**Background**

Makers of small electrical and medical goods want to automate picking, inserting and screwing at benches laid out for people. They need a compact six-axis industrial arm that bolts to a machine table and works close beside its neighbours. Drives and controls stand in a separate cabinet, which supplies 200 V three-phase motor power and 24 V.

**Goals**

- Reach 600 mm from the base axis to the wrist centre, and swing at least 300° about the base.
- Carry 4 kg, with its centre of mass up to 30 mm in front of the tool face and 50 mm off the tool axis.
- Turn at 400°/s or more in the three arm joints and 500°/s or more in the three wrist joints.
- Return to a taught point within ±0.03 mm.
- Hold position when power is removed.
- Offer four air lines for 4 mm tube and nine signal lines of 1 A at the forearm, with nothing outside that can snag.

**Constraints**

- Mass: 30 kg at most, so that two people can lift it into a machine.
- Width across the shoulder and upper arm: 220 mm at most.
- Table: four M8 bolts on a 150 mm square.
- Tool face: four M4 threads on a 31.5 mm circle, a 5 H7 dowel hole and a 12 H7 centre.
- Indoor use in dry factory air, protected to IP40.
- Volume: 1,500 a year.
- It is a middle-priced product: cost matters, but not at the expense of accuracy.
- The maker is a machine builder that buys in its drive components. The volume does not pay for pressure-casting dies or stamping tools.

**Design reasoning**

**What 4 kg asks of each joint**

The load's centre can lie 65 + 30 mm in front of the wrist centre and 50 mm aside, so its lever is √(95² + 50²) = 107 mm. With the flange 65 mm out, J5 must hold 4 × 9.81 × 0.107 = 4.2 N m. The wrist's own weight adds about 0.3 N m.

Stretched out level, the load hangs 357 mm from the elbow and 607 mm from the shoulder. That is 14.0 and 23.8 N m. My estimates of the links' weight add about 6 and 28 N m, which makes 20 N m at J3 and 52 N m at J2. J1 carries no gravity load, but it has to swing about 3.5 kg m² (an estimate).

**Six drives inside 220 mm**

The links are 250 and 250 mm long, and the shoulder stands 100 mm in front of the base axis: together 600 mm.

A motor in line with its joint is the simplest drive, but it does not fit at the shoulder. The 400 W motor with brake and encoder is 104 mm long. Outside the cheek, with its flange at 70 mm, it would end 174 mm from the centre plane, where 110 is allowed. Inside the hub, motor and 32 mm reducer need 136 mm, and the hub is 122 wide. So each motor lies beside its joint and drives it through a toothed belt. The J2 motor lies across arm 1, and the J3 motor across the hub of arm 2.

Planetary reducers would cost less. However, one minute of arc of play at J1 is 0.19 mm at a flange 665 mm away. I use strain-wave reducers with crossed-roller bearings.

Continuous torque is the lesser of two figures: the motor's through the gearing at 70%, and the reducer's limit.

- **J1:** 400 W, 40:64 belt, size 25 reducer. 1.27 × 1.6 × 51 × 0.7 = 72 N m. The peak of 127 N m reaches 450°/s in about 0.2 s.
- **J2:** 400 W, 1:1 belt, size 20. The reducer limits it to 61 N m, for 52 needed. A 150 W motor would give 0.48 × 81 × 0.7 = 27 N m.
- **J3:** 150 W, 30:42 belt, size 17. 23 N m for 20 needed.
- **J4:** 50 W, 30:42 belt, size 17. 7 N m for 4.5 needed.
- **J5:** 50 W, 25:20 belt, size 11. The reducer, ordered for 5.5 N m average, limits it, for 4.5 needed.
- **J6:** 50 W, 1:1 belt, flat size 14. 3.7 N m for 4 × 9.81 × 0.05 = 2 needed.

**A fork at shoulder and elbow**

A link hung on one side of its joint needs fewer castings. But then the reducer's bearing alone takes J1's 127 N m as a tilting moment, and any tilt is magnified over the 565 mm from shoulder to flange. With a second bearing on the far side, about 110 mm away, the moment becomes a pair of forces of some 1.2 kN.

So arm 2 turns between two cheeks, and the elbow between two legs. The reducer sits on the left; a 6812 bearing at the shoulder and a 6810 at the elbow sit on the right. The right cheek and leg are separate castings, because their hollow journals, with those bearings already on them, have to go in from the side. Sixteen M3 screws hold arm 2 to its reducer. Each takes 96 / (0.031 × 16) = 194 N at peak, which 2 kN of preload holds by friction: 0.15 × 2,000 = 300 N.

**Turning the tool without a motor in the wrist**

A J6 motor in line with the tool, 66 mm long, would have to stand in front of the J5 reducer, whose radius is 18 mm. With the J6 reducer and the flange, the tool face would then lie 18 + 66 + 25 + 6 = 115 mm from the wrist centre, not 65. The load's moment would grow to 4 × 9.81 × 0.153 = 6 N m, more than J5 can hold. Both wrist motors therefore lie in the forearm, one above the other, with belts down its two sides.

The J6 belt drives a cross shaft on the J5 axis, and a pair of ground mitre gears turns the corner. Shims set their backlash to 0.04 mm. At a pitch radius of 10 mm and behind 50:1, that is 0.3 minutes of arc at the flange. The price is that the J6 motor must turn along whenever J5 moves.

**One harness, up the right-hand side**

Hoses and cables outside the arm are easy to replace, but they snag. Here the J2 and J3 belts keep to the left, and one harness runs inside on the right. It goes through acetal tubes in the hollow J1 and J4 reducers (bores 25 and 19 mm) and through the hollow journals of J2 and J3. Steel coils guard it at these four joints. It ends at a 6 mm steel plate on the forearm with a nine-pin socket and four M5 air fittings.

**Room to fold, and what stops it**

The forearm has to roll while folded against the upper arm. Two scoops of 69.5 mm radius in arm 2 make room for it, with about 1 mm to spare by my estimate. The tolerance of these cast faces can use that up, so they may have to be machined; that is to be worked out before release.

J2 and J3 stop on cast lugs that run in hidden grooves with acetal pads. J1 stops on two 10 mm pins with urethane sleeves. All three touch half a degree beyond the controller's range.

**Castings, covers and sheet at 1,500 a year**

Milling the hollow links from solid would waste most of the metal, and pressure dies are ruled out. Gravity dies with sand cores suit the volume. Base, links, side members and wrist fork are A356-T6, with walls of mostly 4.5 mm, 1.1° of draft and mostly 1 to 2.5 mm of stock on machined faces. Arm 5 is small and nearly all machined seats, so it is milled from 6061.

The visible covers are moulded in ABS, 2.5 mm thick. Sheet parts are laser cut, which needs no tool, and most round pieces are turned. Motors, reducers, belts, bearings, mitre gears and connectors are bought.

**Building it and getting back in**

The J1 motor slides into the base from the rear. The J1 gear unit is lowered in whole, because its 126 mm output plate lets the heads of the ring bolts pass by 0.9 mm. Arm 1 follows, then arm 2, with arm 1's side member to close the fork, then the elbow in the same way, the forearm and the wrist unit. The harness is threaded before the side covers close.

Slots in the motor plates tension the belts. At J1 the screws are reached through a capped hole and two plugged ones. The J1 and J4 belts encircle the harness, so changing one means drawing the harness back first.

**Verdict against the brief**

- **Reach and swing:** met, 600 mm and 340°, for 600 and 300 asked.
- **Payload:** within continuous torque at every joint, but the motors' heat is not yet worked out. The margin is smallest at J3 (23 for 20 N m) and J2 (61 for 52); the link weights behind both are estimates. The tilting loads on the reducers' bearings are still to be checked against their maker's ratings. The J3 motor, shut inside arm 2 on a 2.5 mm steel plate, may need a heat path like J1's.
- **Speed:** met on the motors' top speed, 450°/s or more in the arm and 555°/s or more in the wrist. The fastest motor, J4's, turns at 92.5 × 51 × 1.4 = 6,600 rpm of 7,000. How much torque the motors keep that far above their rated 3,000 rpm is to be tested. The J5 reducer's input turns at 92.5 × 80 = 7,400 rpm, which its maker must confirm.
- **Repeatability:** to be tested.
- **Holding without power:** every motor has a spring-applied brake; holding at full load is to be tested.
- **Air and signals at the forearm:** met, four and nine, all inside; the nine have 0.14 mm² cores for 1 A.
- **Mass:** 27 kg specified, of 30 allowed; the first arm is to be weighed.
- **Width:** met, 198 mm over the covers, of 220.
- **Table and tool faces:** met, four 9 mm holes for M8 bolts on a 150 mm square; four M4 on 31.5 mm, 5 H7 and 12 H7.
- **IP40:** to be tested.
- **Cost:** not costed; prices for castings, drives and assembly are needed first.

One need is missed, and I do not accept that: a J1 stop that holds a crash. The J1 stops cushion only a slow overrun, and at full speed the arm carries about 108 J, which they do not take, so only the controller's limits keep it from swinging on into someone beside it. The two sleeves give 4 mm at most, which would mean 108 / 0.004 = 27 kN on average. A stroke of 13 mm would bring that down to about 8 kN, plus the motor's push, but costs some 10° of swing at each end, of which the brief leaves 20°. Still to be worked out are what yields over that stroke, and the seats that carry its force in the J1 ring and in the casting of arm 1. Before release, that stop must have held a crash at full speed and load. The model doesn't have it yet, only the two pins with urethane sleeves.

These weak spots stay open:
- A full-speed crash at J2 or J3 crushes the pad. Pads and far bearing are then renewed. The pads need a longer stroke, unless the buyer, still to be asked, takes that repair.
- With the forearm rolled to its worst angle, a crash on the J3 stop can also mark a forearm cover. The relief in arm 2 must go deeper there.
- At the end of its range J4 flexes the harness tighter than such cables like, so the harness is a wear part. It needs a longer loop in arm 3 or less J4 travel, and a life test.

design.py (build123d, millimetres) builds the pieces and their assembly, and ends with product, the parts list, where each made piece names the folder of its shop programs. Its other words: bodies: what moves as one, the first standing still; joins: how the copies of a body hold; joints: a tree, each at 0 in the pose drawn; couples: gears, screws, belts and cables; order: each copy with the way it comes from, and how far; show: about six seconds of the product at work; stands: false if it is held, hung or bolted down; mounted: what a wall, door or bench holds; yearly: how many are made in a year; spec: the ratings, loads, sizes and flows of such a product; drives: what moves each axis; tools: tool points with their payload; harnesses: wires and cables with their ends, holds and runs, cut to length. Part 1 of 4:

FILE: design.py
"""Compact six-axis arm, 600 mm reach, 4 kg payload.

Each link is drawn with the upper arm upright and the forearm level: x forward, y to the left, z up.
Base and arm 1 have their origin on the floor under J1, arm 2 on J2, arms 3 and 4 on J3, arms 5 and 6 on J5.
"""
import cmath
import math
from collections import defaultdict, namedtuple
from functools import cache

from build123d import *


# ---------------------------------------------------------------- Skeleton

J2_AT = (100, 320)
UPPER_ARM = 250
FOREARM = 250
TOOL_FACE = 65
J3_AT, J5_AT, CENTRE = (0, UPPER_ARM), (FOREARM, 0), (0, 0)
POSE = {1: -5, 2: 27, 3: -27, 4: 0, 5: -90, 6: 0}
RANGE = {1: (-170, 170), 2: (-160, 65), 3: (-51, 225), 4: (-200, 200), 5: (-135, 135), 6: (-360, 360)}

WALL = 4.5  # castings
SHELL = 2.5  # moulded covers
WALL_FILLET, BOSS_FILLET, SEAT_FILLET = 2, SHELL / 2, 1  # inside corners of the covers: between walls, round screw bosses, round screw seats
GATE_LAND = (7, 1.8, 0.1)  # the flat on a cover's skirt at which its gate is cut off: width, height, and rise over the rim's edge
BOSS_FLARE = 14  # degrees a side by which those bosses widen toward the wall
STOCK = 1.5  # on cast faces that are machined
DRAFT = math.tan(math.radians(1.1))
PLAY = 0.04  # off the diameter of pilots
TIGHT = 0.01  # interference of pressed bearing rings, k5 on shafts and N6 in bores; half of it on the cross shaft
LEAD_IN = 0.4
EDGE_BREAK = 0.3  # round the machined faces of the castings; it is cut but not drawn
DOWEL_SEAT, DIAMOND_PLAY = 6, 0.02  # pressed length of the paired dowels, and what comes off the lands of a diamond pin
DIAMOND_PRESS = 0.02  # its shank is ground to s6, so that it cannot turn in its reamed hole
BLEND, BEVEL = 3, 1.5  # on the outside edges of castings and covers
PITCH = {2.5: 0.45, 3: 0.5, 4: 0.7, 5: 0.8, 6: 1, 8: 1.25, 12: 1}
CLEAR = {2.5: 2.9, 3: 3.4, 4: 4.5, 5: 5.5, 8: 9}
ADD, SUBTRACT, INTERSECT = Mode.ADD, Mode.SUBTRACT, Mode.INTERSECT

# ---------------------------------------------------------------- Sketches and features
# A sketch lies across an axis and uses the other two coordinates in their order: X (y, z), Y (x, z), Z (x, y).
# It is a list of corners (u, v) or (u, v, fillet radius), or Lobes.


class Lobes(list):
    """Circles (u, v, radius), anticlockwise, that a sketch wraps like a belt; a negative radius is a waist."""


def box(u0, u1, v0, v1, r=0):
    return [(u0, v0, r), (u1, v0, r), (u1, v1, r), (u0, v1, r)]


def flipped(points, u=1, v=1):
    return [(p[0] * u, p[1] * v, *p[2:]) for p in points]


def left_right(half):
    return half + flipped(half, u=-1)[::-1]


def up_down(half):
    return half + flipped(half, v=-1)[::-1]


def polar(r, angle, centre=CENTRE):
    return centre[0] + r * math.cos(math.radians(angle)), centre[1] + r * math.sin(math.radians(angle))


def bolt_circle(d, count, centre=CENTRE):
    return [polar(d / 2, (k + 0.5) * 360 / count, centre) for k in range(count)]


def disc(d, centre=CENTRE):
    return Lobes([(*centre[:2], d / 2)])


def slot(a, b, width):
    return Lobes([(*a, width / 2), (*b, width / 2)])


def arc_slot(r, start, end, width):
    return Lobes([(0, 0, r + width / 2), (*polar(r, end), width / 2), (0, 0, width / 2 - r), (*polar(r, start), width / 2)])


def sector(r, middle, span, width, corner, centre=CENTRE):
    """An arc with square ends, which spans an angle about its middle."""
    start, end = ([(*polar(rim, middle + side * (span / 2 - math.degrees(math.asin(corner / rim))), centre), corner)
                   for rim in (r + width / 2 - corner, r - width / 2 + corner)] for side in (-1, 1))
    return Lobes([(*centre, r + width / 2), *end, (*centre, width / 2 - r), *start[::-1]])


def circles_of(sketch, inset):
    """Centre and signed radius of each corner of a sketch that is drawn inset further in."""
    if isinstance(sketch, Lobes):
        return [(complex(u, v), r - inset) for u, v, r in sketch]
    points = [complex(*p[:2]) for p in sketch]
    if sum((a.conjugate() * b).imag for a, b in zip(points, points[1:] + points[:1])) < 0:
        return circles_of(sketch[::-1], inset)
    circles = []
    for k, (point, corner) in enumerate(zip(points, sketch)):
        come, go = (d / abs(d) for d in (point - points[k - 1], points[(k + 1) % len(points)] - point))
        side = math.copysign(1, (go / come).imag)
        r = side * max(corner[2] - side * inset, 0.5) if corner[2:] and corner[2] else 0
        circles.append((point + 1j * (come + go) / (1 + (go / come).real) * (inset + r), r))
    return circles


def contour(sketch, inset=0):
    """Start, middle, end and signed radius of the arc at each corner, anticlockwise; straight lines join them."""
    circles = circles_of(sketch, inset)
    if len(circles) == 1:
        r = circles[0][1]
        return [(*(polar(r, start + a, sketch[0]) for a in (0, 45, 90)), r) for start in range(0, 360, 90)]
    ways = []
    for (a, ra), (b, rb) in zip(circles, circles[1:] + circles[:1]):
        ways.append((b - a) / abs(b - a) * cmath.exp(-1j * math.asin(round((rb - ra) / abs(b - a), 12))))
    arcs = []
    for k, (centre, r) in enumerate(circles):
        turn = cmath.phase(ways[k] / ways[k - 1]) % math.copysign(math.tau, r)
        ends = [centre - 1j * r * ways[k - 1] * cmath.exp(1j * turn * share) for share in (0, 0.5, 1)]
        arcs.append((*((p.real, p.imag) for p in ends), r))
    return arcs


def spot(axis, level, point=CENTRE):
    u, v = point[:2]
    return Vector({"X": (level, u, v), "Y": (u, level, v), "Z": (u, v, level)}[axis[-1]])


def on(face, level, point=CENTRE, angle=0):
    """A place on the face that looks along "+X", "-Y" and so on; its x points at angle in that face's sketch."""
    return Location(Plane(spot(face, level, point), spot(face, 0, polar(1, angle)), spot(face, int(face[0] + "1"))))


def face_of(axis, level, sketch, inset=0):
    arcs = [[spot(axis, level, p) for p in arc[:3]] for arc in contour(sketch, inset)]
    edges = []
    for (start, middle, end), (after, _, _) in zip(arcs, arcs[1:] + arcs[:1]):
        if (middle - start).length > 1e-6:
            edges.append(Edge.make_three_point_arc(start, middle, end))
        if (after - end).length > 1e-6:
            edges.append(Edge.make_line(end, after))
    return Face(Wire(edges))


def pad(axis, sketch, a, b, mode=ADD, inset=0):
    """Extrudes a sketch from level a to level b."""
    extrude(face_of(axis, min(a, b), sketch, inset), abs(b - a), dir=spot(axis, 1), mode=mode)


def lofted(axis, sketch, rows, mode=ADD):
    """Lofts a sketch through rows of (level, inset)."""
    loft([face_of(axis, level, sketch, inset) for level, inset in rows], ruled=True, mode=mode)


def drafted(axis, sketch, parting, *ends, mode=ADD, inset=0):
    """Extrudes a sketch from the parting to one end or both, with draft."""
    lofted(axis, sketch, [(level, inset + abs(level - parting) * DRAFT) for level in sorted((parting, *ends))], mode)


def rods(axis, points, d, a, b, mode=ADD, end_d=None):
    """Cylinders, or cones to end_d, from level a to level b."""
    foot = (Align.CENTER, Align.CENTER, Align.MIN)
    with Locations(*[on(("+" if b > a else "-") + axis[-1], a, p) for p in points]):
        if end_d is None:
            Cylinder(d / 2, abs(b - a), align=foot, mode=mode)
        else:
            Cone(d / 2, end_d / 2, abs(b - a), align=foot, mode=mode)


def bosses(axis, points, d, top, foot, mode=ADD):
    """Round bosses that widen toward their foot."""
    rods(axis, points, d, top, foot, mode, d + 3 * DRAFT * abs(top - foot))


def origin_mark(axis, point, a, b):
    """A pip at a joint's seam, which tapers from level a to level b; it lines up with its mate when the joint is at zero."""
    rods(axis, [point], 4.4, a, b, end_d=2.4)


def turned(profile, mode=ADD):
    """Revolves a sketch of (radius, z) about z."""
    revolve(face_of("Y", 0, profile), Axis.Z, mode=mode)


def hexagon(flats, centre=CENTRE):
    return bolt_circle(flats / math.cos(math.pi / 6), 6, centre)


# A machined feature is cut from the side named by face, from level top down to level floor.
# Faced and Milled take a sketch; the others take centres and a diameter, which is the thread's for Tapped.
Cut = namedtuple("Cut", "kind name face top floor where d", defaults=[0])
Faced, Milled, Recess, Seat, Drilled, Spotfaced, Reamed, Tapped = (
    lambda *sizes, kind=kind: Cut(kind, *sizes) for kind in "face mill recess seat drill spotface ream tap".split())
DRILL_POINT = math.tan(math.radians(20)) / 2


def pilot_hole(cut):
    """Diameter of the drill for a drilled, reamed or tapped hole, and how far its full size goes past the floor."""
    if cut.kind == "tap":
        return round(cut.d - PITCH[cut.d], 2), 2 * PITCH[cut.d]
    return (cut.d - 0.2, 1) if cut.kind == "ream" else (cut.d, 0)


def machine(cuts):
    for cut in cuts:
        up = int(cut.face[0] + "1")
        if cut.kind in ("face", "mill"):
            pad(cut.face, cut.where, cut.top, cut.floor, SUBTRACT)
            continue
        r, depth = cut.d / 2, up * (cut.top - cut.floor)
        profile = [(0, 0), (r, 0), (r, -depth), (0, -depth)]
        if cut.kind == "seat":
            profile[1:2] = [(r + LEAD_IN, 0), (r, -LEAD_IN)]
        if cut.kind in ("drill", "ream", "tap"):
            d, past = pilot_hole(cut)
            profile[-1:] = [(d / 2, -depth), (d / 2, -depth - past)] * bool(past) + [(0, -depth - past - d * DRILL_POINT)]
        with Locations(*[on(cut.face, cut.top, p) for p in cut.where]):
            add(Solid.revolve(face_of("Y", 0, profile), 360, Axis.Z), mode=SUBTRACT)


def machined(blank, cuts):
    with BuildPart() as piece:
        add(blank)
        machine(cuts)
    return piece.part


def ring_of(bore, outside, a, b):
    with BuildPart() as piece:
        turned(box(bore / 2, outside / 2, a, b))
    return piece.part


# ---------------------------------------------------------------- Motors, reducers, pulleys and belts

# Servo motors with the usual 60 and 40 mm flanges, ordered with M4 threads in them and short shafts; grams of stator, rotor, brake and encoder.
Motor = namedtuple("Motor", "watts frame corner pcd holes pilot shaft reach stator brake encoder amps grams")
MOTOR_400 = Motor(400, 60, 78, 70, 4, 50, 14, 24, 54, 30, 20, 2.8, (880, 300, 420, 90))
MOTOR_150 = Motor(150, 40, 53, 46, 2, 30, 8, 18.5, 62, 20, 14, 1.4, (450, 130, 160, 40))
MOTOR_50 = Motor(50, 40, 53, 46, 2, 30, 8, 18.5, 32, 20, 14, 0.7, (230, 70, 150, 40))
PULLEY_STANDOFF = 10.5  # from a motor's flange to its pulley
FLAT = 0.5  # depth of the flat on each shaft
SOCKET_RISE = 3  # of a motor's sockets over its frame

# Sealed strain-wave units with crossed-roller and input bearings, ordered with these shafts and bolt circles.
# z = 0 is the input side of the fixed ring; the output face is at z = length.
# fixed and driven are bolt circles (diameter, count, thread); grams are of fixed part, output and wave generator.
Reducer = namedtuple("Reducer", "size ratio ring thick output length nose nose_length shaft hollow fixed tapped driven grams")
REDUCERS = {
    1: Reducer(25, 50, 110, 26, 85, 33, 62, 4, 38, 29, (102, 9, 4), False, (77, 16, 4), (900, 520, 260)),
    2: Reducer(20, 80, 90, 17, 70, 32, 50, 8, 14, 0, (84, 12, 3), True, (62, 16, 3), (480, 370, 150)),
    3: Reducer(17, 50, 80, 14, 60, 30, 46, 7, 10, 0, (74, 12, 3), True, (54, 16, 3), (330, 250, 90)),
    4: Reducer(17, 50, 80, 14, 60, 30, 46, 7, 27, 23, (74, 12, 3), False, (54, 16, 3), (310, 240, 90)),
    5: Reducer(11, 80, 48, 3.5, 28, 21, 20, 1, 8, 0, (42, 8, 2.5), False, (18, 6, 3), (95, 40, 20)),
    6: Reducer(14, 50, 55, 4, 31, 17, 24, 19.5, 8, 0, (49, 8, 2.5), False, (22, 8, 2.5), (220, 85, 45)),
}
MINI_BODY = {5: 36, 6: 42.5}  # the wrist's cup-type units have a fixed body round their output
MINI_BACK = {5: 0, 6: 8}  # length of that body behind the ring: J6 is the flat size 14 unit, 55 across and 25 long
FLANGE_PILOT = 16  # bore in the J6 output
THREAD_DEPTH = {1: 13, 2: 10, 3: 10, 4: 10, 5: 6, 6: 6}  # in the outputs
SEAL_CORD, SEAL_GROOVE = 1.5, 1.2
SEAL_BORE = {1: 56, 2: 44, 3: 37, 4: 44}
# The hollow shaft of J4 runs in two lip seals without garter springs, which drag 0.012 N m each: shaft, seat and width of the G series
LIP_SEAL = (28, 35, 4)

# HTD 3M belts: teeth of motor pulley, driven pulley and belt; width.
Belt = namedtuple("Belt", "driver driven teeth width")
BELTS = {1: Belt(40, 64, 89, 10), 2: Belt(40, 40, 115, 10), 3: Belt(30, 42, 141, 6),
         4: Belt(30, 42, 68, 6), 5: Belt(25, 20, 97, 6), 6: Belt(25, 25, 99, 6)}
MOTORS = {1: MOTOR_400, 2: MOTOR_400, 3: MOTOR_150, 4: MOTOR_50, 5: MOTOR_50, 6: MOTOR_50}
BELT_PITCH, CORD_LINE, BELT_BACK = 3, 0.38, 1.2
MODULE = BELT_PITCH / math.pi
# The pulleys have the standard HTD 3M groove, for a belt tooth 1.22 high with R0.87.
GROOVE_DEPTH, GROOVE_RADIUS, GROOVE_FLANK, TIP_ROUND = 1.28, 0.91, 7, 0.3
FLANGE_THICK, FLANGE_RISE, FLANGE_SEAT = 0.8, 2.2, 2
# Pulleys by their teeth: bore, width, set screws, their length, flanged.
Pulley = namedtuple("Pulley", "bore width screw screw_length flanged")
PULLEYS = {
    "Motor pulley 40": Pulley(14, 12.6, 5, 6, True),
    "Motor pulley 30": Pulley(8, 8, 4, 6, True),
    "Wrist pulley 25": Pulley(8, 8, 3, 4, True),
    "J1 pulley 64": Pulley(38, 12.6, 5, 6, False),
    "J2 pulley 40": Pulley(14, 12.6, 5, 6, False),
    "J3 pulley 42": Pulley(10, 8, 4, 6, False),
    "J4 pulley 42": Pulley(27, 8, 3, 3, False),
    "J5 pulley 20": Pulley(8, 8, 3, 3, False),
    "J6 pulley 25": Pulley(8, 8, 3, 4, False),
}
SET_SCREWS = (0, 90)  # in each hub: the first bears on the flat; the second, square to it, keeps the hub from rocking
BUSHINGS = {5: (4, 2), 4: (3.2, 2), 3: (2.4, 0.8)}  # brass pads under the second set screw, by its thread
HUB_PLAY = 0.01  # h6 shafts in the H7 bores of pulleys and gears


def tip_radius(teeth):
    return round(teeth * MODULE / 2 - CORD_LINE, 2)


def seat_radius(teeth):
    return math.floor(2 * (tip_radius(teeth) - FLANGE_SEAT)) / 2


def centres(j):
    """Distance between the pulleys of a joint, from the length of its belt."""
    belt = BELTS[j]
    free = BELT_PITCH * (belt.teeth - (belt.driver + belt.driven) / 2) / 4
    return round(free + math.sqrt(free ** 2 - ((belt.driven - belt.driver) * MODULE) ** 2 / 8), 1)


def motor_holes(motor):
    return bolt_circle(motor.pcd, 4)[::4 // motor.holes]


def shaft_flat(d, a, b):
    pad("Z", box(d / 2 - FLAT, d, -d, d), a, b, SUBTRACT)


def make_stator(motor):
    half = motor.frame / 2
    with BuildPart() as stator:
        pad("Z", box(-half, half, -half, half), -motor.stator, 0)
        rods("Z", [CENTRE], motor.corner, -motor.stator, 0, INTERSECT)
        rods("Z", [CENTRE], motor.pilot - PLAY, 0, 2.5)
        rods("Z", [CENTRE], motor.shaft + 1.1, -8, 3, SUBTRACT)
        rods("Z", [CENTRE], half + 0.6, -motor.stator, -8, SUBTRACT)
        rods("Z", motor_holes(motor), 4, -9, 0, SUBTRACT)
    return stator.part


def make_rotor(motor):
    with BuildPart() as rotor:
        rods("Z", [CENTRE], motor.shaft - HUB_PLAY, -motor.stator - motor.brake - 4, motor.reach)
        rods("Z", [CENTRE], motor.shaft + 1, -9, PULLEY_STANDOFF)
        rods("Z", [CENTRE], motor.frame / 2, 0.1 - motor.stator, -8.1)
        chamfer(rotor.edges().sort_by(Axis.Z)[-1], LEAD_IN)
        shaft_flat(motor.shaft, PULLEY_STANDOFF, motor.reach)
    return rotor.part


def socket_levels(motor):
    """Where the power socket and the encoder socket sit along a motor."""
    return -motor.stator - motor.brake / 2, -motor.stator - motor.brake - motor.encoder / 2


def motor_socket(motor, level, width, height):
    """A socket; the 150 W motor, which lies out of reach in the hub of arm 2, has the outlet of a flying lead there."""
    mouth = motor.frame / 2 + SOCKET_RISE
    opening = box(-width / 2, width / 2, level - height / 2, level + height / 2)
    pad("X", opening, mouth - 12, mouth, inset=-1.2)
    if motor is not MOTOR_150:
        pad("X", opening, mouth - 6, mouth, SUBTRACT)


def make_brake(motor):
    with BuildPart() as brake:
        turned(box(motor.shaft / 2 + 0.03, motor.frame / 2 - 1, -motor.stator - motor.brake, -motor.stator))
        motor_socket(motor, socket_levels(motor)[0], 10.2, 7.2)  # Micro-Fit 2x3
    return brake.part


def make_encoder(motor):
    top, r, bore = -motor.stator - motor.brake, motor.frame * 0.4 + 1, motor.shaft / 2 + 0.2
    with BuildPart() as encoder:
        turned([(0, top - motor.encoder), (r, top - motor.encoder, 3), (r, top), (bore, top), (bore, top - 5), (0, top - 5)])
        motor_socket(motor, socket_levels(motor)[1], 10.3, 4.5)  # JST GH 7
    return encoder.part


def spline_radius(j):
    return round(REDUCERS[j].size * 1.25, 1)


def make_reducer_ring(j):
    """The fixed part: bearing ring and input cover, with the hat-shaped flexspline or, in the wrist, the circular spline."""
    unit, spline = REDUCERS[j], spline_radius(j)
    shaft, nose, rim, race = unit.shaft / 2 + 1.05, (unit.nose - PLAY) / 2, (unit.ring - PLAY) / 2, unit.output / 2 + 0.03
    profile = [(shaft, 1), (shaft, -unit.nose_length), (nose, -unit.nose_length, 0.5), (nose, 0), (rim, 0, 0.5), (rim, unit.thick, 0.5)]
    if j in MINI_BODY:
        body, top, back, cup = (MINI_BODY[j] - PLAY) / 2, unit.length - 2, MINI_BACK[j], spline + 0.6
        profile += [(body, unit.thick), (body, top, 0.5), (race, top), (race, 13.1 - back), (cup, 13.1 - back), (cup, 1 - back)]
        if back:
            profile[:4] = [(shaft, 1 - back), *profile[1:3], (nose, -back), (body, -back, 0.5), (body, 0)]
    else:
        top = unit.length - 5
        profile += [(race, unit.thick), (race, 3), (spline, 3), (spline, top), (spline - 0.6, top), (spline - 0.6, 1)]
    pcd, count, thread = unit.fixed
    with BuildPart() as ring:
        turned(profile)
        rods("Z", bolt_circle(pcd, count), thread if unit.tapped else CLEAR[thread], 0, unit.thick, SUBTRACT)
        if j == 4:
            rods("Z", [CENTRE], LIP_SEAL[1], -unit.nose_length, LIP_SEAL[2] - unit.nose_length, SUBTRACT)
    return ring.part


def make_reducer_output(j):
    unit, spline = REDUCERS[j], spline_radius(j)
    r, top = (unit.output - PLAY) / 2, unit.length
    pcd, count, thread = unit.driven
    with BuildPart() as output:
        if j in MINI_BODY:
            back, cup = MINI_BACK[j], spline + 0.5
            turned([(spline - 0.6, 1.1 - back), (cup, 1.1 - back), (cup, 13 - back), (r, 13 - back), (r, top, 0.5), (0, top),
                    (0, 11 - back), (spline - 0.6, 11 - back)])
        else:
            bore = unit.shaft / 2 + 1.05
            turned([(spline + 1.5, 3.1), (r, 3.1), (r, top, 0.5), (bore, top), (bore, top - 4), (spline + 0.1, top - 4),
                    (spline + 0.1, top - 14), (spline + 1.5, top - 14)])
            turned(box(SEAL_BORE[j] / 2 - 0.1, SEAL_BORE[j] / 2 + 1.9, top - SEAL_GROOVE, top), SUBTRACT)
        if j == 4:
            turned(box(bore, spline - 1, top - LIP_SEAL[2] - 1, top - 4))
            rods("Z", [CENTRE], LIP_SEAL[1], top - LIP_SEAL[2], top, SUBTRACT)
        if j == 6:
            rods("Z", [CENTRE], FLANGE_PILOT, top - 3, top, SUBTRACT)
        rods("Z", bolt_circle(pcd, count), thread, top - THREAD_DEPTH[j], top, SUBTRACT)
    return output.part


def make_wave_generator(j):
    unit, (shoulder, end) = REDUCERS[j], INPUT_SEAT[j]
    cam = (1.1 - MINI_BACK[j], 9 - MINI_BACK[j]) if j in MINI_BODY else (unit.length - 13, unit.length - 6)
    with BuildPart() as generator:
        rods("Z", [CENTRE], unit.shaft - HUB_PLAY, -end, -shoulder)
        chamfer(generator.edges().sort_by(Axis.Z)[0], LEAD_IN)
        rods("Z", [CENTRE], LIP_SEAL[0] if j == 4 else unit.shaft + 2, -shoulder, cam[1] if j in MINI_BODY else unit.length - 1)
        rods("Z", [CENTRE], 2 * spline_radius(j) - 1.4, *cam)
        shaft_flat(unit.shaft, -end, -shoulder)
        if unit.hollow:
            rods("Z", [CENTRE], unit.hollow, -end, unit.length, SUBTRACT)
    return generator.part


def teeth_of(name):
    return int(name.split()[-1])


def toothed_outline(teeth):
    """The rim of a pulley, clocked so that the holes of its set screws leave no sliver of a tooth."""
    first = 0.25 * (teeth % 4 == 2)
    tip = tip_radius(teeth)
    root, corner = tip - GROOVE_DEPTH + GROOVE_RADIUS, tip - TIP_ROUND
    half = GROOVE_FLANK + math.degrees(math.asin((GROOVE_RADIUS + TIP_ROUND - root * math.sin(math.radians(GROOVE_FLANK))) / corner))
    groove = [(0, 0, tip), (corner, -half, TIP_ROUND), (root, 0, -GROOVE_RADIUS), (corner, half, TIP_ROUND)]
    return Lobes([(*polar(r, a + (first + k) * 360 / teeth), radius) for k in range(teeth) for r, a, radius in groove])


def pulley_profile(name):
    """Outside and bore of a pulley's turned blank, each from z = 0 up."""
    size, teeth = PULLEYS[name], teeth_of(name)
    tip, seat, bore, top = tip_radius(teeth), seat_radius(teeth), size.bore / 2, size.width
    outside = [(tip, 0), (tip, top)]
    if size.flanged:
        outside = [(seat, 0), (seat, FLANGE_THICK), (tip, FLANGE_THICK), (tip, top - FLANGE_THICK), (seat, top - FLANGE_THICK), (seat, top)]
    return outside, [(bore + 0.3, 0), (bore, 0.3), (bore, top - 0.3), (bore + 0.3, top)]


def make_pulley(name):
    size, teeth = PULLEYS[name], teeth_of(name)
    rim, inside = FLANGE_THICK * size.flanged, pulley_profile(name)[1]
    with BuildPart() as pulley:
        pad("Z", toothed_outline(teeth), rim, size.width - rim)
        if size.flanged:
            rods("Z", [CENTRE], 2 * seat_radius(teeth), 0, size.width)
        turned([(0, 0), *inside, (0, size.width)], SUBTRACT)
        for angle in SET_SCREWS:
            rods("Y" if angle else "X", [(0, size.width / 2)], size.screw, 0, tip_radius(teeth) + 1, SUBTRACT)
    return pulley.part


def flange_sizes(teeth):
    return 2 * seat_radius(teeth), round(2 * (tip_radius(teeth) + FLANGE_RISE))


def make_pulley_flange(teeth):
    return ring_of(*flange_sizes(teeth), 0, FLANGE_THICK)


def make_bushing(thread):
    d, length = BUSHINGS[thread]
    return ring_of(0, d, 0, length)


def make_belt(j):
    """The motor pulley is at the origin and the driven one on +x. Teeth stand on the free spans only"""
    belt = BELTS[j]
    path = Lobes([(0, 0, tip_radius(belt.driver)), (centres(j), 0, tip_radius(belt.driven))])
    arcs = contour(path)
    tooth = [-0.8 - 0.5j, 0.8 - 0.5j, 0.4 + 1j, -0.4 + 1j]
    teeth = []
    for before, after in (arcs, arcs[::-1]):
        start, span = complex(*before[2]), complex(*after[0]) - complex(*before[2])
        for along in range(3 * BELT_PITCH, int(abs(span)) - 3 * BELT_PITCH, BELT_PITCH):
            corners = [start + (along + p) * span / abs(span) for p in tooth]
            teeth.append(face_of("Z", 0, [(p.real, p.imag) for p in corners]))
    with BuildPart() as band:
        pad("Z", path, 0, belt.width, inset=-BELT_BACK)
        pad("Z", path, 0, belt.width, SUBTRACT)
        extrude(teeth, belt.width, dir=(0, 0, 1))
    return band.part


# Motor plates: the motor is at the origin, and the slots run along x, the way that the belt is tensioned.
Plate = namedtuple("Plate", "motor thick outline slots")
MOTOR_PLATES = {
    "J1 motor plate": Plate(MOTOR_400, 4, [(31, -31, 6), (31, 31, 6), (10, 45.5, 6), (-6, 45.5, 6), (-31, 31, 6), (-31, -12, 6), (-49, -28, 6),
                                           (-49, -43, 6), (-3, -43, 6)], [(2, 39), (-11, -36.5), (-41, -36.5)]),
    "J2 motor plate": Plate(MOTOR_400, 4, up_down([(46, 7, 6), (29, 31, 6), (-29, 31, 6), (-45, 17, 6)]), [(38.5, 0), (-38, 13), (-38, -13)]),
    "J3 motor plate": Plate(MOTOR_150, 2.5, up_down([(35, 6, 5), (21, 21, 5), (2, 34, 5), (-10, 34, 5), (-21, 20, 5)]), [(28, 0), (-4, 28), (-4, -28)]),
    "J4 motor plate": Plate(MOTOR_50, 2.5, up_down([(20.5, 21, 4), (7, 23, 3), (7, 33.5, 4), (-7, 33.5, 4), (-7, 23, 3), (-20.5, 21, 4)]), [(0, 28), (0, -28)]),
    "Wrist motor plate": Plate(MOTOR_50, 2.5, left_right([(20.5, -20.3, 4), (22, -15.5, 2), (32.5, -15.5, 4), (32.5, -5, 4), (21, 3, 4), (21, 20.3, 4)]),
                               [(27, -10.5), (-27, -10.5)]),
}
SLOT_TRAVEL = 1


def plate_bore(plate):
    return plate.motor.pilot + 0.2


def plate_slots(plate):
    return [slot((u - SLOT_TRAVEL, v), (u + SLOT_TRAVEL, v), CLEAR[4]) for u, v in plate.slots]


def make_motor_plate(name):
    size = MOTOR_PLATES[name]
    with BuildPart() as plate:
        pad("Z", size.outline, 0, size.thick)
        rods("Z", [CENTRE], plate_bore(size), 0, size.thick, SUBTRACT)
        rods("Z", motor_holes(size.motor), CLEAR[4], 0, size.thick, SUBTRACT)
        for opening in plate_slots(size):
            pad("Z", opening, 0, size.thick, SUBTRACT)
    return plate.part


def seen(axis, place, points):
    """Points of a placed piece's own sketch, in a link's sketch across axis."""
    keep = [k for k in range(3) if k != "XYZ".index(axis)]
    return [(*(round(tuple((place * Pos(*p[:2])).position)[k], 3) for k in keep), *p[2:]) for p in points]


# Cable plate: an angle with two screws in its foot and a window for the tie in its leg
TIE_THICK, TIE_WIDTH, TIE_FOOT, TIE_LEG = 2, 22, 14, 15
TIE_HOLES = [(9, -6), (9, 6)]
TIE_WINDOW = (-7.5, 7.5, 8, 12)
TIE_PAD = box(-2, TIE_FOOT + 2, -TIE_WIDTH / 2 - 2, TIE_WIDTH / 2 + 2, 4)


def make_cable_plate():
    t, half = TIE_THICK, TIE_WIDTH / 2
    with BuildPart() as plate:
        pad("Y", [(0, 0, 2 * t), (TIE_FOOT, 0), (TIE_FOOT, t), (t, t, t), (t, TIE_LEG), (0, TIE_LEG)], -half, half)
        fillet(plate.edges().filter_by(Axis.Z).group_by(Axis.X)[-1] + plate.edges().filter_by(Axis.X).group_by(Axis.Z)[-1], 4)
        rods("Z", TIE_HOLES, CLEAR[4], 0, t, SUBTRACT)
        pad("X", box(*TIE_WINDOW, 1.5), 0, t, SUBTRACT)
    return plate.part


# Cable guards of J1 to J4: greased, close-wound steel coils round the harness
GUARD_D, GUARD_WIRE = {1: 29.6, 2: 23.6, 3: 22.6, 4: 23.6}, 0.8
# Those of J1 and J4 are straight. Their first turns are wound smaller and spring into a groove of the cable tube, where a tie locks them.
GUARD_LENGTH = {1: 44, 4: 32}
NECK_DEPTH, NECK_WIDTH, TUBE_BEAD = 0.6, 5, 2.5
STRAP, STRAP_HEAD = (2.5, 1), (4.4, 3.6)  # width and thickness of the tie
# Those of J2 and J3 bend from a cable plate into the journal, so gently that their turns open by less than the thinnest wire.
GUARD_BEND, GUARD_RISE, GUARD_END = {2: 40, 3: 35}, {2: 12, 3: 9.5}, {2: -36, 3: -47}  # radius, height of the axis over the plate's foot, y of the free end
GUARD_START = 5  # along the plate, from its middle
GUARD_PLAY = 0.5

# Cable tubes through J1 and J4: outside, bore, collar, its height, length under the collar, length of the seat
TUBES = {1: (28, 25, 36, 3, 74, 10), 4: (22, 19, 25, 1.5, 65, 7.5)}
BARB, TUBE_TIGHT, TUBE_RELIEF = 0.35, 0.09, 0.1  # the barb springs out behind the seat


def tube_profile(j):
    outside, bore, collar, high, length, seat = TUBES[j]
    r, body = outside / 2, outside / 2 - TUBE_RELIEF
    return ([(body - NECK_DEPTH, -length), (body, 1.2 - length), (body, -seat - 1.2), (r + BARB, -seat - 0.2), (r + BARB, 0), (collar / 2, 0), (collar / 2, high)],
            [(bore / 2 + 0.3, -length), (bore / 2, 1.5 - length), (bore / 2, 0), (bore / 2 + 0.4 * high, high)])


def revolved(outside, inside):
    with BuildPart() as piece:
        turned(outside + inside[::-1])
    return piece.part


def tube_seat(j):
    return TUBES[j][0] + TUBE_TIGHT, -TUBES[j][5], 0


def tube_neck(j):
    """The groove for the guard: diameter, from z and to z."""
    bead = TUBE_BEAD - TUBES[j][4]
    return TUBES[j][0] - 2 * (TUBE_RELIEF + NECK_DEPTH), bead, bead + NECK_WIDTH


def turned_groove(d, a, b):
    turned(box(d / 2, d, a, b), SUBTRACT)


def make_cable_tube(j):
    with BuildPart() as tube:
        add(revolved(*tube_profile(j)))
        turned_groove(*tube_seat(j))
        turned_groove(*tube_neck(j))
    return tube.part


# ---------------------------------------------------------------- Base

COLUMN_D, BASE_TOP, DECK, BASE_FLOOR = 160, 169, 158, 9.5
FOOT, FOOT_TOP, FOOT_SEAT = 90, 18, 15
FOOT_BOLTS = left_right([(75, -75), (75, 75)])  # four M8 on a 150 square
FOOT_STEP = 65.5  # the foot's corners are stepped down outside this square
FOOT_DOWELS = up_down([(79, 58)])  # 6 H7
BASE_REAR, BOX_BOTTOM = -158, 3.2
BOX_SECTION = left_right([(65, BOX_BOTTOM - STOCK, 3), (65, 118, 10), (55, 145, 10), (52, 175)])
BOX_ROOF = [(-175, -10), (0, -10), (0, 168), (-80, 168), (-175, 150)]
SIDE_PAD, SIDE_PAD_FACE, SIDE_PAD_HOLES = box(-48.5, 48.5, 144, 166, 2), 78, [(-38, 154), (38, 154)]
RING_BOLTS = left_right([(27, -65), (27, 65)])
RING_PILOT = 118
CAP_AT, CAP_SEAT, CAP_HOLE, CAP_WALL = (-94.5, -23), 161, 22, 6
REAR_SCREWS = left_right([(57, 11), (44, 145)])
BOTTOM_COVER, BOTTOM_THICK = box(-128, 66, -50, 50, 20), 3
BOTTOM_SCREWS = up_down([(-122, 24), (-70, 44), (0, 44), (60, 24)])
J1_MOTOR_LEVEL, J1_MOTOR_ASIDE = 116, 9  # the motor unit slides in from the rear, between two rails
J1_MOTOR = on("+Z", J1_MOTOR_LEVEL, (-math.sqrt(centres(1) ** 2 - J1_MOTOR_ASIDE ** 2), J1_MOTOR_ASIDE))
J1_PLATE_SCREWS = seen("Z", J1_MOTOR, MOTOR_PLATES["J1 motor plate"].slots)
KEY_HOLES = J1_PLATE_SCREWS[:2]  # through the J1 ring, shut by set screws; the third screw lies under the access cap
HEAT_RIB, RIGHT_RAIL = J1_MOTOR_ASIDE + 33.2, J1_MOTOR_ASIDE - 31.2
HOLDING_LUGS = [polar(49, angle) for angle in (38, 180, 322)]  # hold the casting for its first cuts, and go with the ring's pilot
BASE_TIE_LEVEL, BASE_EARTH = 56, (-54, -30)  # on a ledge of the right wall, far enough back for the harness to hang in a loop
BASE_TIE = on("-Z", BASE_TIE_LEVEL, (-76, -38), 90)


@cache
def rear_box(inset):
    with BuildPart() as body:
        drafted("Y", BOX_ROOF, 0, -70, 70, inset=inset)
        pad("X", BOX_SECTION, BASE_REAR - STOCK - inset, -30, INTERSECT, inset)
        if not inset:
            roof = [face for face in body.faces() if face.normal_at().Z > 0.9]
            fillet([edge for face in roof for edge in face.edges() if abs(edge.center().Y) > 50], BLEND)
    return body.part


@cache
def base_room():
    r = COLUMN_D / 2 - 6
    with BuildPart() as room:
        turned([(0, 0), (r, 0), (r, DECK, 4), (0, DECK)])
        add(rear_box(5))
        pad("Z", box(-200, 100, -100, 100), -10, BASE_FLOOR, SUBTRACT)
        turned(box(RING_PILOT / 2 - 3, COLUMN_D / 2, DECK, 180), SUBTRACT)
        for side in (1, -1):
            pad("Z", flipped(box(-37, 37, 58, 90, 8), v=side), 146, 170, SUBTRACT)
        rods("Z", [CAP_AT], 36, CAP_SEAT - CAP_WALL, 175, SUBTRACT)
        for y, z in REAR_SCREWS:
            pad("X", slot((y, z), (y * 1.2, z + (z - 80) * 0.15), 12), BASE_REAR - 10, BASE_REAR + 12, SUBTRACT)
        # Motor rails, heat rib and the ledge for the cable plate
        for rail in (box(-80, -36, HEAT_RIB, 80, 2), box(-102, -56, -80, RIGHT_RAIL, 4)):
            pad("Z", rail, J1_MOTOR_LEVEL - 9, J1_MOTOR_LEVEL - 2, SUBTRACT)
        rods("Z", J1_PLATE_SCREWS, 10, J1_MOTOR_LEVEL - 16, J1_MOTOR_LEVEL + 1, SUBTRACT)
        pad("Z", box(-78, -38, HEAT_RIB, HEAT_RIB + 5), 72, J1_MOTOR_LEVEL - 4, SUBTRACT)
        pad("Z", box(-89, -47, -80, -23.5, 3), BASE_TIE_LEVEL - 1, BASE_TIE_LEVEL + 8, SUBTRACT)
        rods("Z", [CENTRE], RING_PILOT - 4, 140, 175)
        for x, y in HOLDING_LUGS:
            pad("Z", slot((x, y), (1.3 * x, 1.3 * y), 14), BASE_TOP - 5, 180, SUBTRACT)
        pad("Z", BOTTOM_COVER, -5, 12, inset=12)
    return room.part


@cache
def base_casting():
    r, top = COLUMN_D / 2, BASE_TOP + STOCK
    with BuildPart() as casting:
        drafted("Y", box(-FOOT - 1, FOOT + 1, -10, FOOT_TOP + 1, 3), 0, -FOOT - 1, FOOT + 1)
        pad("Z", box(-FOOT - 1.5, FOOT + 1.5, -FOOT, FOOT, 16), -STOCK, 30, INTERSECT)
        turned([(0, 0), (r + 8, 0), (r + 8, FOOT_TOP - 2), (r, FOOT_TOP + 1, 6), (r, top), (0, top)])
        add(rear_box(0))
        edge = SIDE_PAD_FACE - BEVEL
        rows = [(edge, edge * DRAFT), (r - 0.5, edge * DRAFT + r - 0.5 - edge)]
        lofted("Y", SIDE_PAD, [*flipped(rows, u=-1)[::-1], (0, 0), *rows])
        for x, y in FOOT_BOLTS:
            drafted("Y", flipped(box(FOOT_STEP - 2, FOOT + 10, FOOT_SEAT + 0.7, 30, 2), u=math.copysign(1, x)),
                    math.copysign(FOOT + 1, y), math.copysign(FOOT_STEP, y), mode=SUBTRACT)
        with Locations(*[(x, y, FOOT_TOP) for x, y in FOOT_BOLTS if x < 0]):
            add(revolved([(0, -0.2), (12.5, 0.8), (9.5, 42)], [(0, 43)]), mode=SUBTRACT)
        add(base_room(), mode=SUBTRACT)
    return casting.part


BASE_CUTS = [
    Drilled("foot bolts", "-Z", -STOCK, FOOT_TOP + 2, FOOT_BOLTS, CLEAR[8]),
    Drilled("holding lugs", "+Z", BASE_TOP + STOCK, BASE_TOP - 6, HOLDING_LUGS, CLEAR[5]),
    Spotfaced("seats of the foot bolts", "+Z", FOOT_TOP + 2, FOOT_SEAT, FOOT_BOLTS, 19),
    Faced("rear face", "-X", BASE_REAR - 3, BASE_REAR, box(-70, 70, 0, 160)),
    Faced("sole", "-Z", -3, 0, box(-95, 95, -95, 95)),
    Milled("relief across the sole", "-Z", 0, 2, box(-15, 15, -FOOT - 15, FOOT + 15, 11)),
    Milled("underside of the rear box", "-Z", 0, BOX_BOTTOM, box(-175, -FOOT - 1.5, -80, 80, 10)),
    Milled("recess for the bottom cover", "-Z", 0, BOX_BOTTOM, box(-129, 67, -51, 51, 21)),
    Tapped("bottom cover screws", "-Z", BOX_BOTTOM, BASE_FLOOR + 1.5, BOTTOM_SCREWS, 3),
    Reamed("dowel holes in the foot", "-Z", 0, FOOT_TOP + 2, FOOT_DOWELS, 6),
    Milled("seat of the cable plate", "-Z", BASE_TIE_LEVEL - 2, BASE_TIE_LEVEL, box(-99, -38, -37.5, -14, 9)),
    Tapped("cable plate and earth screws", "-Z", BASE_TIE_LEVEL, BASE_TIE_LEVEL + 10, seen("Z", BASE_TIE, TIE_HOLES) + [BASE_EARTH], 4),
    Faced("top face", "+Z", BASE_TOP + 3, BASE_TOP, box(-82, 82, -82, 82)),
    Seat("pilot of the J1 ring", "+Z", BASE_TOP, BASE_TOP - 6, [CENTRE], RING_PILOT),
    Tapped("J1 ring bolts", "+Z", BASE_TOP, BASE_TOP - 18, RING_BOLTS, 8),
    Recess("seat of the access cap", "+Z", BASE_TOP, CAP_SEAT, [CAP_AT], 31),
    Seat("access hole", "+Z", CAP_SEAT, CAP_SEAT - CAP_WALL - 1, [CAP_AT], CAP_HOLE),
    Spotfaced("seats of the motor plate, through the deck", "+Z", BASE_TOP, J1_MOTOR_LEVEL, J1_PLATE_SCREWS, 12),
    Tapped("motor plate screws", "+Z", J1_MOTOR_LEVEL, J1_MOTOR_LEVEL - 12, J1_PLATE_SCREWS, 4),
    Tapped("connector plate screws", "-X", BASE_REAR, BASE_REAR + 8.5, REAR_SCREWS, 4),
    *[cut for face, y in (("+Y", SIDE_PAD_FACE), ("-Y", -SIDE_PAD_FACE)) for cut in (
        Milled("side pad", "+Z", BASE_TOP, 145, box(-60, 60, y, y + math.copysign(24, y), 11)),
        Tapped("side pad threads", face, y, y - math.copysign(9, y), SIDE_PAD_HOLES, 8),
        Reamed("side pad dowel hole", face, y, y - math.copysign(10, y), [(0, SIDE_PAD_HOLES[0][1])], 8))],
]


def make_base():
    return machined(base_casting(), BASE_CUTS)


def make_bottom_cover():
    with BuildPart() as cover:
        pad("Z", BOTTOM_COVER, 0, BOTTOM_THICK)
        rods("Z", BOTTOM_SCREWS, CLEAR[3], 0, BOTTOM_THICK, SUBTRACT)
        rods("Z", BOTTOM_SCREWS, COUNTERSINK, 0, COUNTERSINK / 2 - 1, SUBTRACT, 2)
    return cover.part


CAP_D, CAP_HIGH, COUNTERSINK = 30, 8, 6.8


def make_access_cap():
    r, plug = CAP_D / 2, CAP_HOLE / 2
    with BuildPart() as cap:
        turned([(0, CAP_HIGH), (r - 0.3, CAP_HIGH, 2), (r, 0), (r - 1.4, 0), (r - 1.7, CAP_HIGH - 1.6), (plug + 0.15, CAP_HIGH - 1.6),
                (plug - 0.1, -CAP_WALL), (plug + 0.5, -CAP_WALL - 0.4), (plug - 0.7, -CAP_WALL - 2.5), (plug - 1.4, -CAP_WALL - 2.5),
                (plug - 1.7, CAP_HIGH - 1.6), (0, CAP_HIGH - 1.6)])
    return cap.part


HEAT_SHEET = (36, 32, 4)  # squeezed by a fifth between the J1 motor and the heat rib


def make_heat_sheet():
    with BuildPart() as sheet:
        Box(*HEAT_SHEET, align=(Align.CENTER, Align.CENTER, Align.MIN))
    return sheet.part


# The rear plates are sketched in the base's (y, z), with z = 0 on their outer face and +z into the base.
PANEL = 3
CONNECTOR_PLATE = left_right([(64, 4, 4), (64, 118, 10), (54, 145, 6), (53, 151.5, 3)])
SUB_PLATE_AT, SUB_PLATE_D, SUB_PLATE_HOLE = (16, 55), 95, 76
SUB_PLATE_SCREWS = [polar(43, 30 + 90 * k) for k in range(4)]
BASE_AIR, BULKHEAD_THREAD = [(-48, 97 - 19 * k) for k in range(4)], 12
EXHAUST_AT, EXHAUST_HOLE = (-38, 21), 14
BRAKE_SOCKET_AT, USER_SOCKET_AT = (19, 115), (-28, 115)
D_SUB = {9: (31, 25, 16.3, 19.3), 25: (53, 47, 38.4, 41.3)}  # widths of flange, screw centres, shell and rear body, to IEC 60807-3
D_SHELL, D_BODY = 7.9, 10.7  # heights
MAIN_CUTOUT, MAIN_SCREWS = box(-27, 27, -17, 17, 2), left_right([(24, -22), (24, 22)])


def d_sub_screws(pins, at=CENTRE):
    return [(at[0] + side * D_SUB[pins][1] / 2, at[1]) for side in (-1, 1)]


def d_shape(width, height, at=CENTRE):
    """The outline of a D-sub: its sides lean by 10 degrees."""
    r = 2.5
    u, v = width / 2 - r, height / 2 - r
    return Lobes([(at[0] + a, at[1] + b, r) for a, b in left_right([(u - 2 * v * math.tan(math.radians(10)), -v), (u, v)])])


def d_sub_cutout(pins, at=CENTRE):
    """The standard cut-out, 20.5 or 42.5 by 11.4, which passes the rear body."""
    return d_shape(D_SUB[pins][3] + 1.2, D_BODY + 0.7, at)


Panel = namedtuple("Panel", "outline windows holes threads thick", defaults=[PANEL])
REAR_PANEL = Panel(
    CONNECTOR_PLATE, [d_sub_cutout(25, BRAKE_SOCKET_AT), d_sub_cutout(9, USER_SOCKET_AT)],
    [(CLEAR[4], REAR_SCREWS), (BULKHEAD_THREAD + 0.5, BASE_AIR), (EXHAUST_HOLE, [EXHAUST_AT]), (SUB_PLATE_HOLE, [SUB_PLATE_AT])],
    [(3, seen("Z", Pos(*SUB_PLATE_AT), SUB_PLATE_SCREWS) + d_sub_screws(25, BRAKE_SOCKET_AT) + d_sub_screws(9, USER_SOCKET_AT))])
SUB_PANEL = Panel(disc(SUB_PLATE_D), [MAIN_CUTOUT], [(CLEAR[3], SUB_PLATE_SCREWS)], [(3, MAIN_SCREWS)])


def make_panel(panel):
    with BuildPart() as plate:
        pad("Z", panel.outline, 0, panel.thick)
        for window in panel.windows:
            pad("Z", window, 0, panel.thick, SUBTRACT)
        for d, points in panel.holes + panel.threads:
            rods("Z", points, d, 0, panel.thick, SUBTRACT)
    return plate.part


# ---------------------------------------------------------------- J1

J1_SEAT = 147
RING_TOP, ARM1_BOTTOM = 187, 198
J1_RING_SEAT, J1_OUTPUT = J1_SEAT + REDUCERS[1].thick, J1_SEAT + REDUCERS[1].length
# J1 stops on two hardened pins, one in the ring and one in arm 1, whose urethane sleeves meet over their whole height.
J1_STOP_RADIUS, J1_STOP_PIN, STOP_SLEEVE = 72, 10, (14, 10)  # the sleeve's outside and height
STOP_PIN_TIGHT = 0.03  # both pins are ground to s6 and pressed into H7 holes
FIXED_STOP, MOVING_STOP = polar(J1_STOP_RADIUS, 225), polar(78.5, 45)
FIXED_STOP_SEAT, MOVING_STOP_SEAT = 14, 25
# An M8 cap screw in one of these threads ends the range at 70 or 125 degrees
J1_LIMIT_HOLES = [polar(J1_STOP_RADIUS, 45 + side * (limit + 10)) for side in (1, -1) for limit in (70, 125)]
J1_ORIGIN_PIN = (67, 0)  # stands under the pip of arm 1 when J1 is at zero
ARM1_BOLTS, ARM1_DOWEL, ARM1_PILOT = up_down([(37, 35)]) + up_down([(-46, 27)]), (0, 51), 50
TUBE_SEAT = 190
J1_PLATE_D = 126  # the heads of the ring bolts pass this rim, so the gear unit goes in and comes out whole


def stepped(*steps, edge=LEAD_IN):
    """A turned profile from (diameter, from z, to z) steps, with a chamfer on each outer corner; edge < 0 for a bore."""
    profile = []
    for k, (d, a, b) in enumerate(steps):
        low, high = (not 0 <= n < len(steps) or (d - steps[n][0]) * edge > 0 for n in (k - 1, k + 1))
        profile += [(d / 2 - edge, a), (d / 2, a + abs(edge))] if low and d else [(d / 2, a)]
        profile += [(d / 2, b - abs(edge)), (d / 2 - edge, b)] if high and d else [(d / 2, b)]
    return profile


J1_RING = (stepped((RING_PILOT - 0.14, BASE_TOP - 3, BASE_TOP), (COLUMN_D, BASE_TOP, RING_TOP)),
           stepped((REDUCERS[1].ring, BASE_TOP - 3, J1_RING_SEAT), (93, J1_RING_SEAT, RING_TOP - 4), (122, RING_TOP - 4, RING_TOP), edge=-LEAD_IN))
J1_RING_CUTS = [
    Tapped("reducer screws", "+Z", RING_TOP - 4, J1_RING_SEAT - 1.5, bolt_circle(*REDUCERS[1].fixed[:2]), 4),
    Drilled("bolt holes", "+Z", RING_TOP, BASE_TOP - 1, RING_BOLTS, CLEAR[8]),
    Spotfaced("counterbores", "+Z", RING_TOP, RING_TOP - 9, RING_BOLTS, 14),
    Reamed("fixed stop", "+Z", RING_TOP, RING_TOP - FIXED_STOP_SEAT, [FIXED_STOP], J1_STOP_PIN),
    Tapped("threads for range stops", "+Z", RING_TOP, RING_TOP - 13, J1_LIMIT_HOLES, 8),
    Reamed("origin pin", "+Z", RING_TOP, RING_TOP - 6, [J1_ORIGIN_PIN], 3),
    Drilled("key holes", "+Z", RING_TOP, BASE_TOP - 1, KEY_HOLES, 5 - PITCH[5]),
    Tapped("plugs of the key holes", "+Z", RING_TOP, RING_TOP - 8, KEY_HOLES, 5),
    Recess("notch over the access cap", "+Z", RING_TOP, BASE_TOP - 1, [polar(90, 193)], 30),
]

J1_PLATE = (stepped((91, J1_OUTPUT - 3, RING_TOP - 3), (120, RING_TOP - 3, RING_TOP + 1), (J1_PLATE_D, RING_TOP + 1, ARM1_BOTTOM),
                    (ARM1_PILOT - PLAY, ARM1_BOTTOM, ARM1_BOTTOM + 3)),
            stepped((REDUCERS[1].output, J1_OUTPUT - 3, J1_OUTPUT), (TUBES[1][0], J1_OUTPUT, TUBE_SEAT), (44, TUBE_SEAT, ARM1_BOTTOM + 3), edge=-LEAD_IN))
J1_PLATE_HEADS = ARM1_BOTTOM - 4.5
J1_PLATE_CUTS = [
    Drilled("reducer screws", "+Z", ARM1_BOTTOM, J1_OUTPUT - 1, bolt_circle(*REDUCERS[1].driven[:2]), CLEAR[4]),
    Spotfaced("counterbores", "+Z", ARM1_BOTTOM, J1_PLATE_HEADS, bolt_circle(*REDUCERS[1].driven[:2]), 8),
    Tapped("arm 1 bolts", "+Z", ARM1_BOTTOM, RING_TOP - 6, ARM1_BOLTS, 8),
    Reamed("dowel hole", "+Z", ARM1_BOTTOM, ARM1_BOTTOM - 7, [ARM1_DOWEL], 5),
]


def make_j1_ring():
    return machined(revolved(*J1_RING), J1_RING_CUTS)


def make_j1_plate():
    return machined(revolved(*J1_PLATE), J1_PLATE_CUTS)


# ---------------------------------------------------------------- Arm 1

RIM, COVER_FACE = 85, 99  # half widths of arms 1 and 2, over the castings and over the covers
ARM1_HALF, ARM1_BAY, ARM1_FLOOR, MEMBER1_BAY = 63, 70, 206, 69
LEAN = 38  # of the cheeks, the J2 belt and the seat of the top cover
LOWER_LOBE = (9, 248.5)
CHEEK = Lobes([(*J2_AT, 58), (5, 346, -40), (26, 258, 50), (*LOWER_LOBE, 50), (38, 254, 40), (109, 226, -35)])
CHEEK_SCREWS = [(*polar(r, a, centre), a) for r, a, centre in ((51, 129, J2_AT), (51, 308, J2_AT), (43.5, 135, LOWER_LOBE), (43.5, 302, LOWER_LOBE))]
ARM1_PLAN = [(-81, 0), (-80.4, -29, 12), (-60, -ARM1_HALF - STOCK, 6), (80, -ARM1_HALF - STOCK), (80, ARM1_HALF), (-61, ARM1_HALF, 6), (-80.4, 29, 12)]
ROOF_FOOT, ROOF_CREST = (52.5, 277.5), (6, 303)
ARM1_SIDE = [(-95, 180), (58, 180), (58, 264, 15), (*ROOF_FOOT, 8), (*ROOF_CREST, 20), (-95, ROOF_CREST[1])]
TOP_TILT, TOP_SEAT = Rot(0, -LEAN, 0), 245  # the top cover and its seat are sketched in this tilted frame
TOP_SCREWS = [(98, 0, 180), (165, -54, 270), (165, 54, 90)]
FLANK_HOLES = [(-49, 213), (-49, 253)]
STOP_BOSSES, STOP_BOSS_D = up_down([MOVING_STOP]), 23
ARM1_BOLT_SEAT = ARM1_FLOOR + 1
# The front bolts go in through two holes in the roof, under the hub of arm 2; sunk grommets shut them
ROOF_HOLE, ROOF_PLUG, ROOF_RECESS = 25, 29, 1.5
ROOF_SLOPE = math.atan2(ROOF_CREST[1] - ROOF_FOOT[1], ROOF_FOOT[0] - ROOF_CREST[0])
ROOF_HOLES = [Pos(x + 1, y, ROOF_FOOT[1] + (ROOF_FOOT[0] - x - 1) * math.tan(ROOF_SLOPE)) * Rot(0, math.degrees(ROOF_SLOPE), 0) * Pos(0, 0, -ROOF_RECESS)
              for x, y in ARM1_BOLTS[:2]]
J2_MOTOR = on("+Y", ARM1_BAY, polar(-centres(2), LEAN, J2_AT), LEAN)
MEMBER1_SCREWS = [polar(38, a, LOWER_LOBE) for a in (85, 168, 272, 350)]
MEMBER1_DOWELS = [polar(38, a, LOWER_LOBE) for a in (110, 326)]
MEMBER1_WINDOW = Lobes([(14, 252, 26), (-4, 236, 22)])
BOARD_LEVEL, BATTERY_BOARD_AT, GYRO1_AT = 218, (-60, 0), (-35.5, 0)
BATTERY_BOARD, GYRO_BOARD = (48, 24, 40), (42, 22, 34)  # length, width and screw centres
BATTERY_BOARD_PLACE, GYRO1_PLACE = (on("+Z", BOARD_LEVEL, at, 90) for at in (BATTERY_BOARD_AT, GYRO1_AT))
BATTERY_LEVEL, BATTERY_LUG = 214, (-14, 0)
BATTERY_PLACE = on("+Z", BATTERY_LEVEL, (-38, 45))
ARM1_TIE, ARM1_EARTH = on("+Z", BATTERY_LEVEL, (-22, -40), 180), (-52, -46)
# Far bearings of the forks: bore, outside, width
BEARINGS = {"6812": (60, 78, 10), "6810": (50, 65, 7), "6707": (35, 44, 5), "688": (8, 16, 5)}
# J2 and J3 stop on a lug of the side member, which runs in an arc groove with an acetal pad on a dowel in each end
# A pad bears its drive's peak torque without harm. At full speed and load it is crushed, and takes 70 J with 21 kN at J2, or 23 J with 9 kN at J3.
# The lug's radius, angle, span in degrees and width; the groove's depth; the pad's span, and the length of its dowel
Stop = namedtuple("Stop", "radius angle span width depth pad dowel")
STOPS = {2: Stop(49, LEAN, 50, 10, 20, 14, 16), 3: Stop(40.5, 90, 32, 8, 10, 10, 10)}
OVERRUN, STOP_TRAVEL = 0.5, 4.5  # degrees past a range at which the lug meets the pad, and for which the links stay clear with J4 at 0
LUG_PLAY, PAD_DOWEL_SEAT, PAD_HOLE = 0.5, 4, 2.9


def board_holes(board):
    return [(-board[2] / 2, 0), (board[2] / 2, 0)]


def groove_ends(j):
    """Angles of the centres of a stop groove's round ends."""
    stop = STOPS[j]
    past = stop.span / 2 + OVERRUN + stop.pad
    return stop.angle - RANGE[j][1] - past, stop.angle - RANGE[j][0] + past


def stop_groove(j):
    return arc_slot(STOPS[j].radius, *groove_ends(j), STOPS[j].width + 2 * LUG_PLAY)


def pad_dowels(j):
    return [polar(STOPS[j].radius, end) for end in groove_ends(j)]


def pad_outline(j):
    """The dowel is at the origin and the joint's axis on -x. The round back fills the groove's end; the face is narrower, with room to bulge."""
    stop, corner = STOPS[j], 0.5
    rims = [stop.radius + side * (0.45 * stop.width - corner) for side in (1, -1)]
    face = [(*polar(rim, stop.pad - math.degrees(corner / rim), (-stop.radius, 0)), corner) for rim in rims]
    return Lobes([(0, -0.2, stop.width / 2 + LUG_PLAY - 0.2), *face])


def make_stop_pad(j):
    with BuildPart() as buffer:
        pad("Z", pad_outline(j), 0, STOPS[j].depth)
        rods("Z", [CENTRE], PAD_HOLE, 0, STOPS[j].depth, SUBTRACT)
    return buffer.part


def motor_window(motor):
    half = motor.frame / 2
    return box(-half - (3.5 if motor.frame == 40 else 2.5), half + 2.5, -half - 1.5, half + 1.5, 7)


def grown(sketch, by, r):
    """The corners of a sketch moved out, with one fillet radius."""
    return [(*arc[0], r) for arc in contour([p[:2] for p in sketch], -by)]


def bay(outline, screws, floor, pads=()):
    """The room under a side cover, less its screw bosses and its pads (sketch, level)."""
    with BuildPart() as room:
        drafted("Y", outline, RIM + 3, floor, inset=WALL)
        bosses("Y", screws, 11, RIM + 3, floor, SUBTRACT)
        for sketch, level in pads:
            drafted("Y", sketch, floor, level, mode=SUBTRACT)
    return room.part


@cache
def over_top_seat():
    with BuildPart() as air:
        pad("Z", box(60, 190, -80, 80), TOP_SEAT + 1, TOP_SEAT + 70)
    return TOP_TILT * air.part


@cache
def under_top_seat():
    """The beam and the bosses that take the screws of the top cover"""
    with BuildPart() as metal:
        pad("Z", box(160, 200, -70, 70), TOP_SEAT - 6, TOP_SEAT + 30)
        for u, v, angle in TOP_SCREWS:
            pad("Z", slot((u, v), polar(25, angle, (u, v)), 12), TOP_SEAT - 12, TOP_SEAT + 30)
    return TOP_TILT * metal.part


ARM1_BOARD_SCREWS = seen("Z", BATTERY_BOARD_PLACE, board_holes(BATTERY_BOARD)) + seen("Z", GYRO1_PLACE, board_holes(GYRO_BOARD))


def stop_bosses(foot, mode):
    rods("Z", STOP_BOSSES, STOP_BOSS_D, foot, 222, mode)
    rods("Z", STOP_BOSSES, STOP_BOSS_D, 222, 229, mode, 13)


@cache
def arm1_room():
    with BuildPart() as room:
        pad("Z", ARM1_PLAN, ARM1_FLOOR, 320, inset=WALL)
        pad("Y", ARM1_SIDE, 9 - ARM1_HALF, ARM1_HALF, INTERSECT, WALL)
        add(under_top_seat(), mode=SUBTRACT)
        rods("Z", ARM1_BOARD_SCREWS, 7, ARM1_FLOOR, BOARD_LEVEL + 1, SUBTRACT)
        pad("Z", seen("Z", ARM1_TIE, box(0, 15, -12, 20, 3)), ARM1_FLOOR, BATTERY_LEVEL, SUBTRACT)
        pad("Z", seen("Z", BATTERY_PLACE, box(-18, 5, -4, 4, 3)), ARM1_FLOOR, BATTERY_LEVEL, SUBTRACT)
        rods("Z", [ARM1_EARTH], 10, ARM1_FLOOR, BATTERY_LEVEL + 1, SUBTRACT)
        stop_bosses(ARM1_FLOOR, SUBTRACT)
        rods("Z", ARM1_BOLTS, 17, ARM1_FLOOR, ARM1_BOLT_SEAT + 1, SUBTRACT)
        for x, z in FLANK_HOLES:
            pad("Y", slot((x, z), (x, z - 4), 9), ARM1_HALF - 10, ARM1_HALF, SUBTRACT)
        pad("Y", MEMBER1_WINDOW, -70, -50)
        pad("Y", seen("Y", J2_MOTOR, motor_window(MOTOR_400)), 50, ARM1_BAY + 1)
        rods("Z", [CENTRE], ARM1_PILOT - 4, 190, 210)
        with Locations(*ROOF_HOLES):
            Cylinder(ROOF_HOLE / 2, 2 * WALL)
            Cylinder(ROOF_PLUG / 2 + 0.5, WALL, align=(Align.CENTER, Align.CENTER, Align.MIN))
    return room.part


@cache
def arm1_casting():
    with BuildPart() as casting:
        pad("Z", ARM1_PLAN, ARM1_BOTTOM - STOCK, 320)
        pad("Y", ARM1_SIDE, -70, 70, INTERSECT)
        add(over_top_seat(), mode=SUBTRACT)
        rods("Z", [(57, 0)], 18, ARM1_BOTTOM - STOCK, 226)
        rods("Z", [(57, 0)], 18, 226, 231, end_d=4)
        stop_bosses(ARM1_BOTTOM - STOCK, ADD)
        pad("Y", box(40, 70, 190, 230), -70, -ARM1_HALF - STOCK, SUBTRACT)  # the right boss is faced with the flank
        origin_mark("Z", (65.3, 0), ARM1_BOTTOM - STOCK, ARM1_BOTTOM + 7)
        lofted("Y", CHEEK, [(ARM1_HALF, 0), (RIM + STOCK, 24 * DRAFT)])
        rods("Y", [J2_AT], 112, ARM1_HALF - STOCK, ARM1_HALF)
        add(bay(CHEEK, CHEEK_SCREWS, ARM1_BAY + 1), mode=SUBTRACT)
        add(arm1_room(), mode=SUBTRACT)
    return casting.part
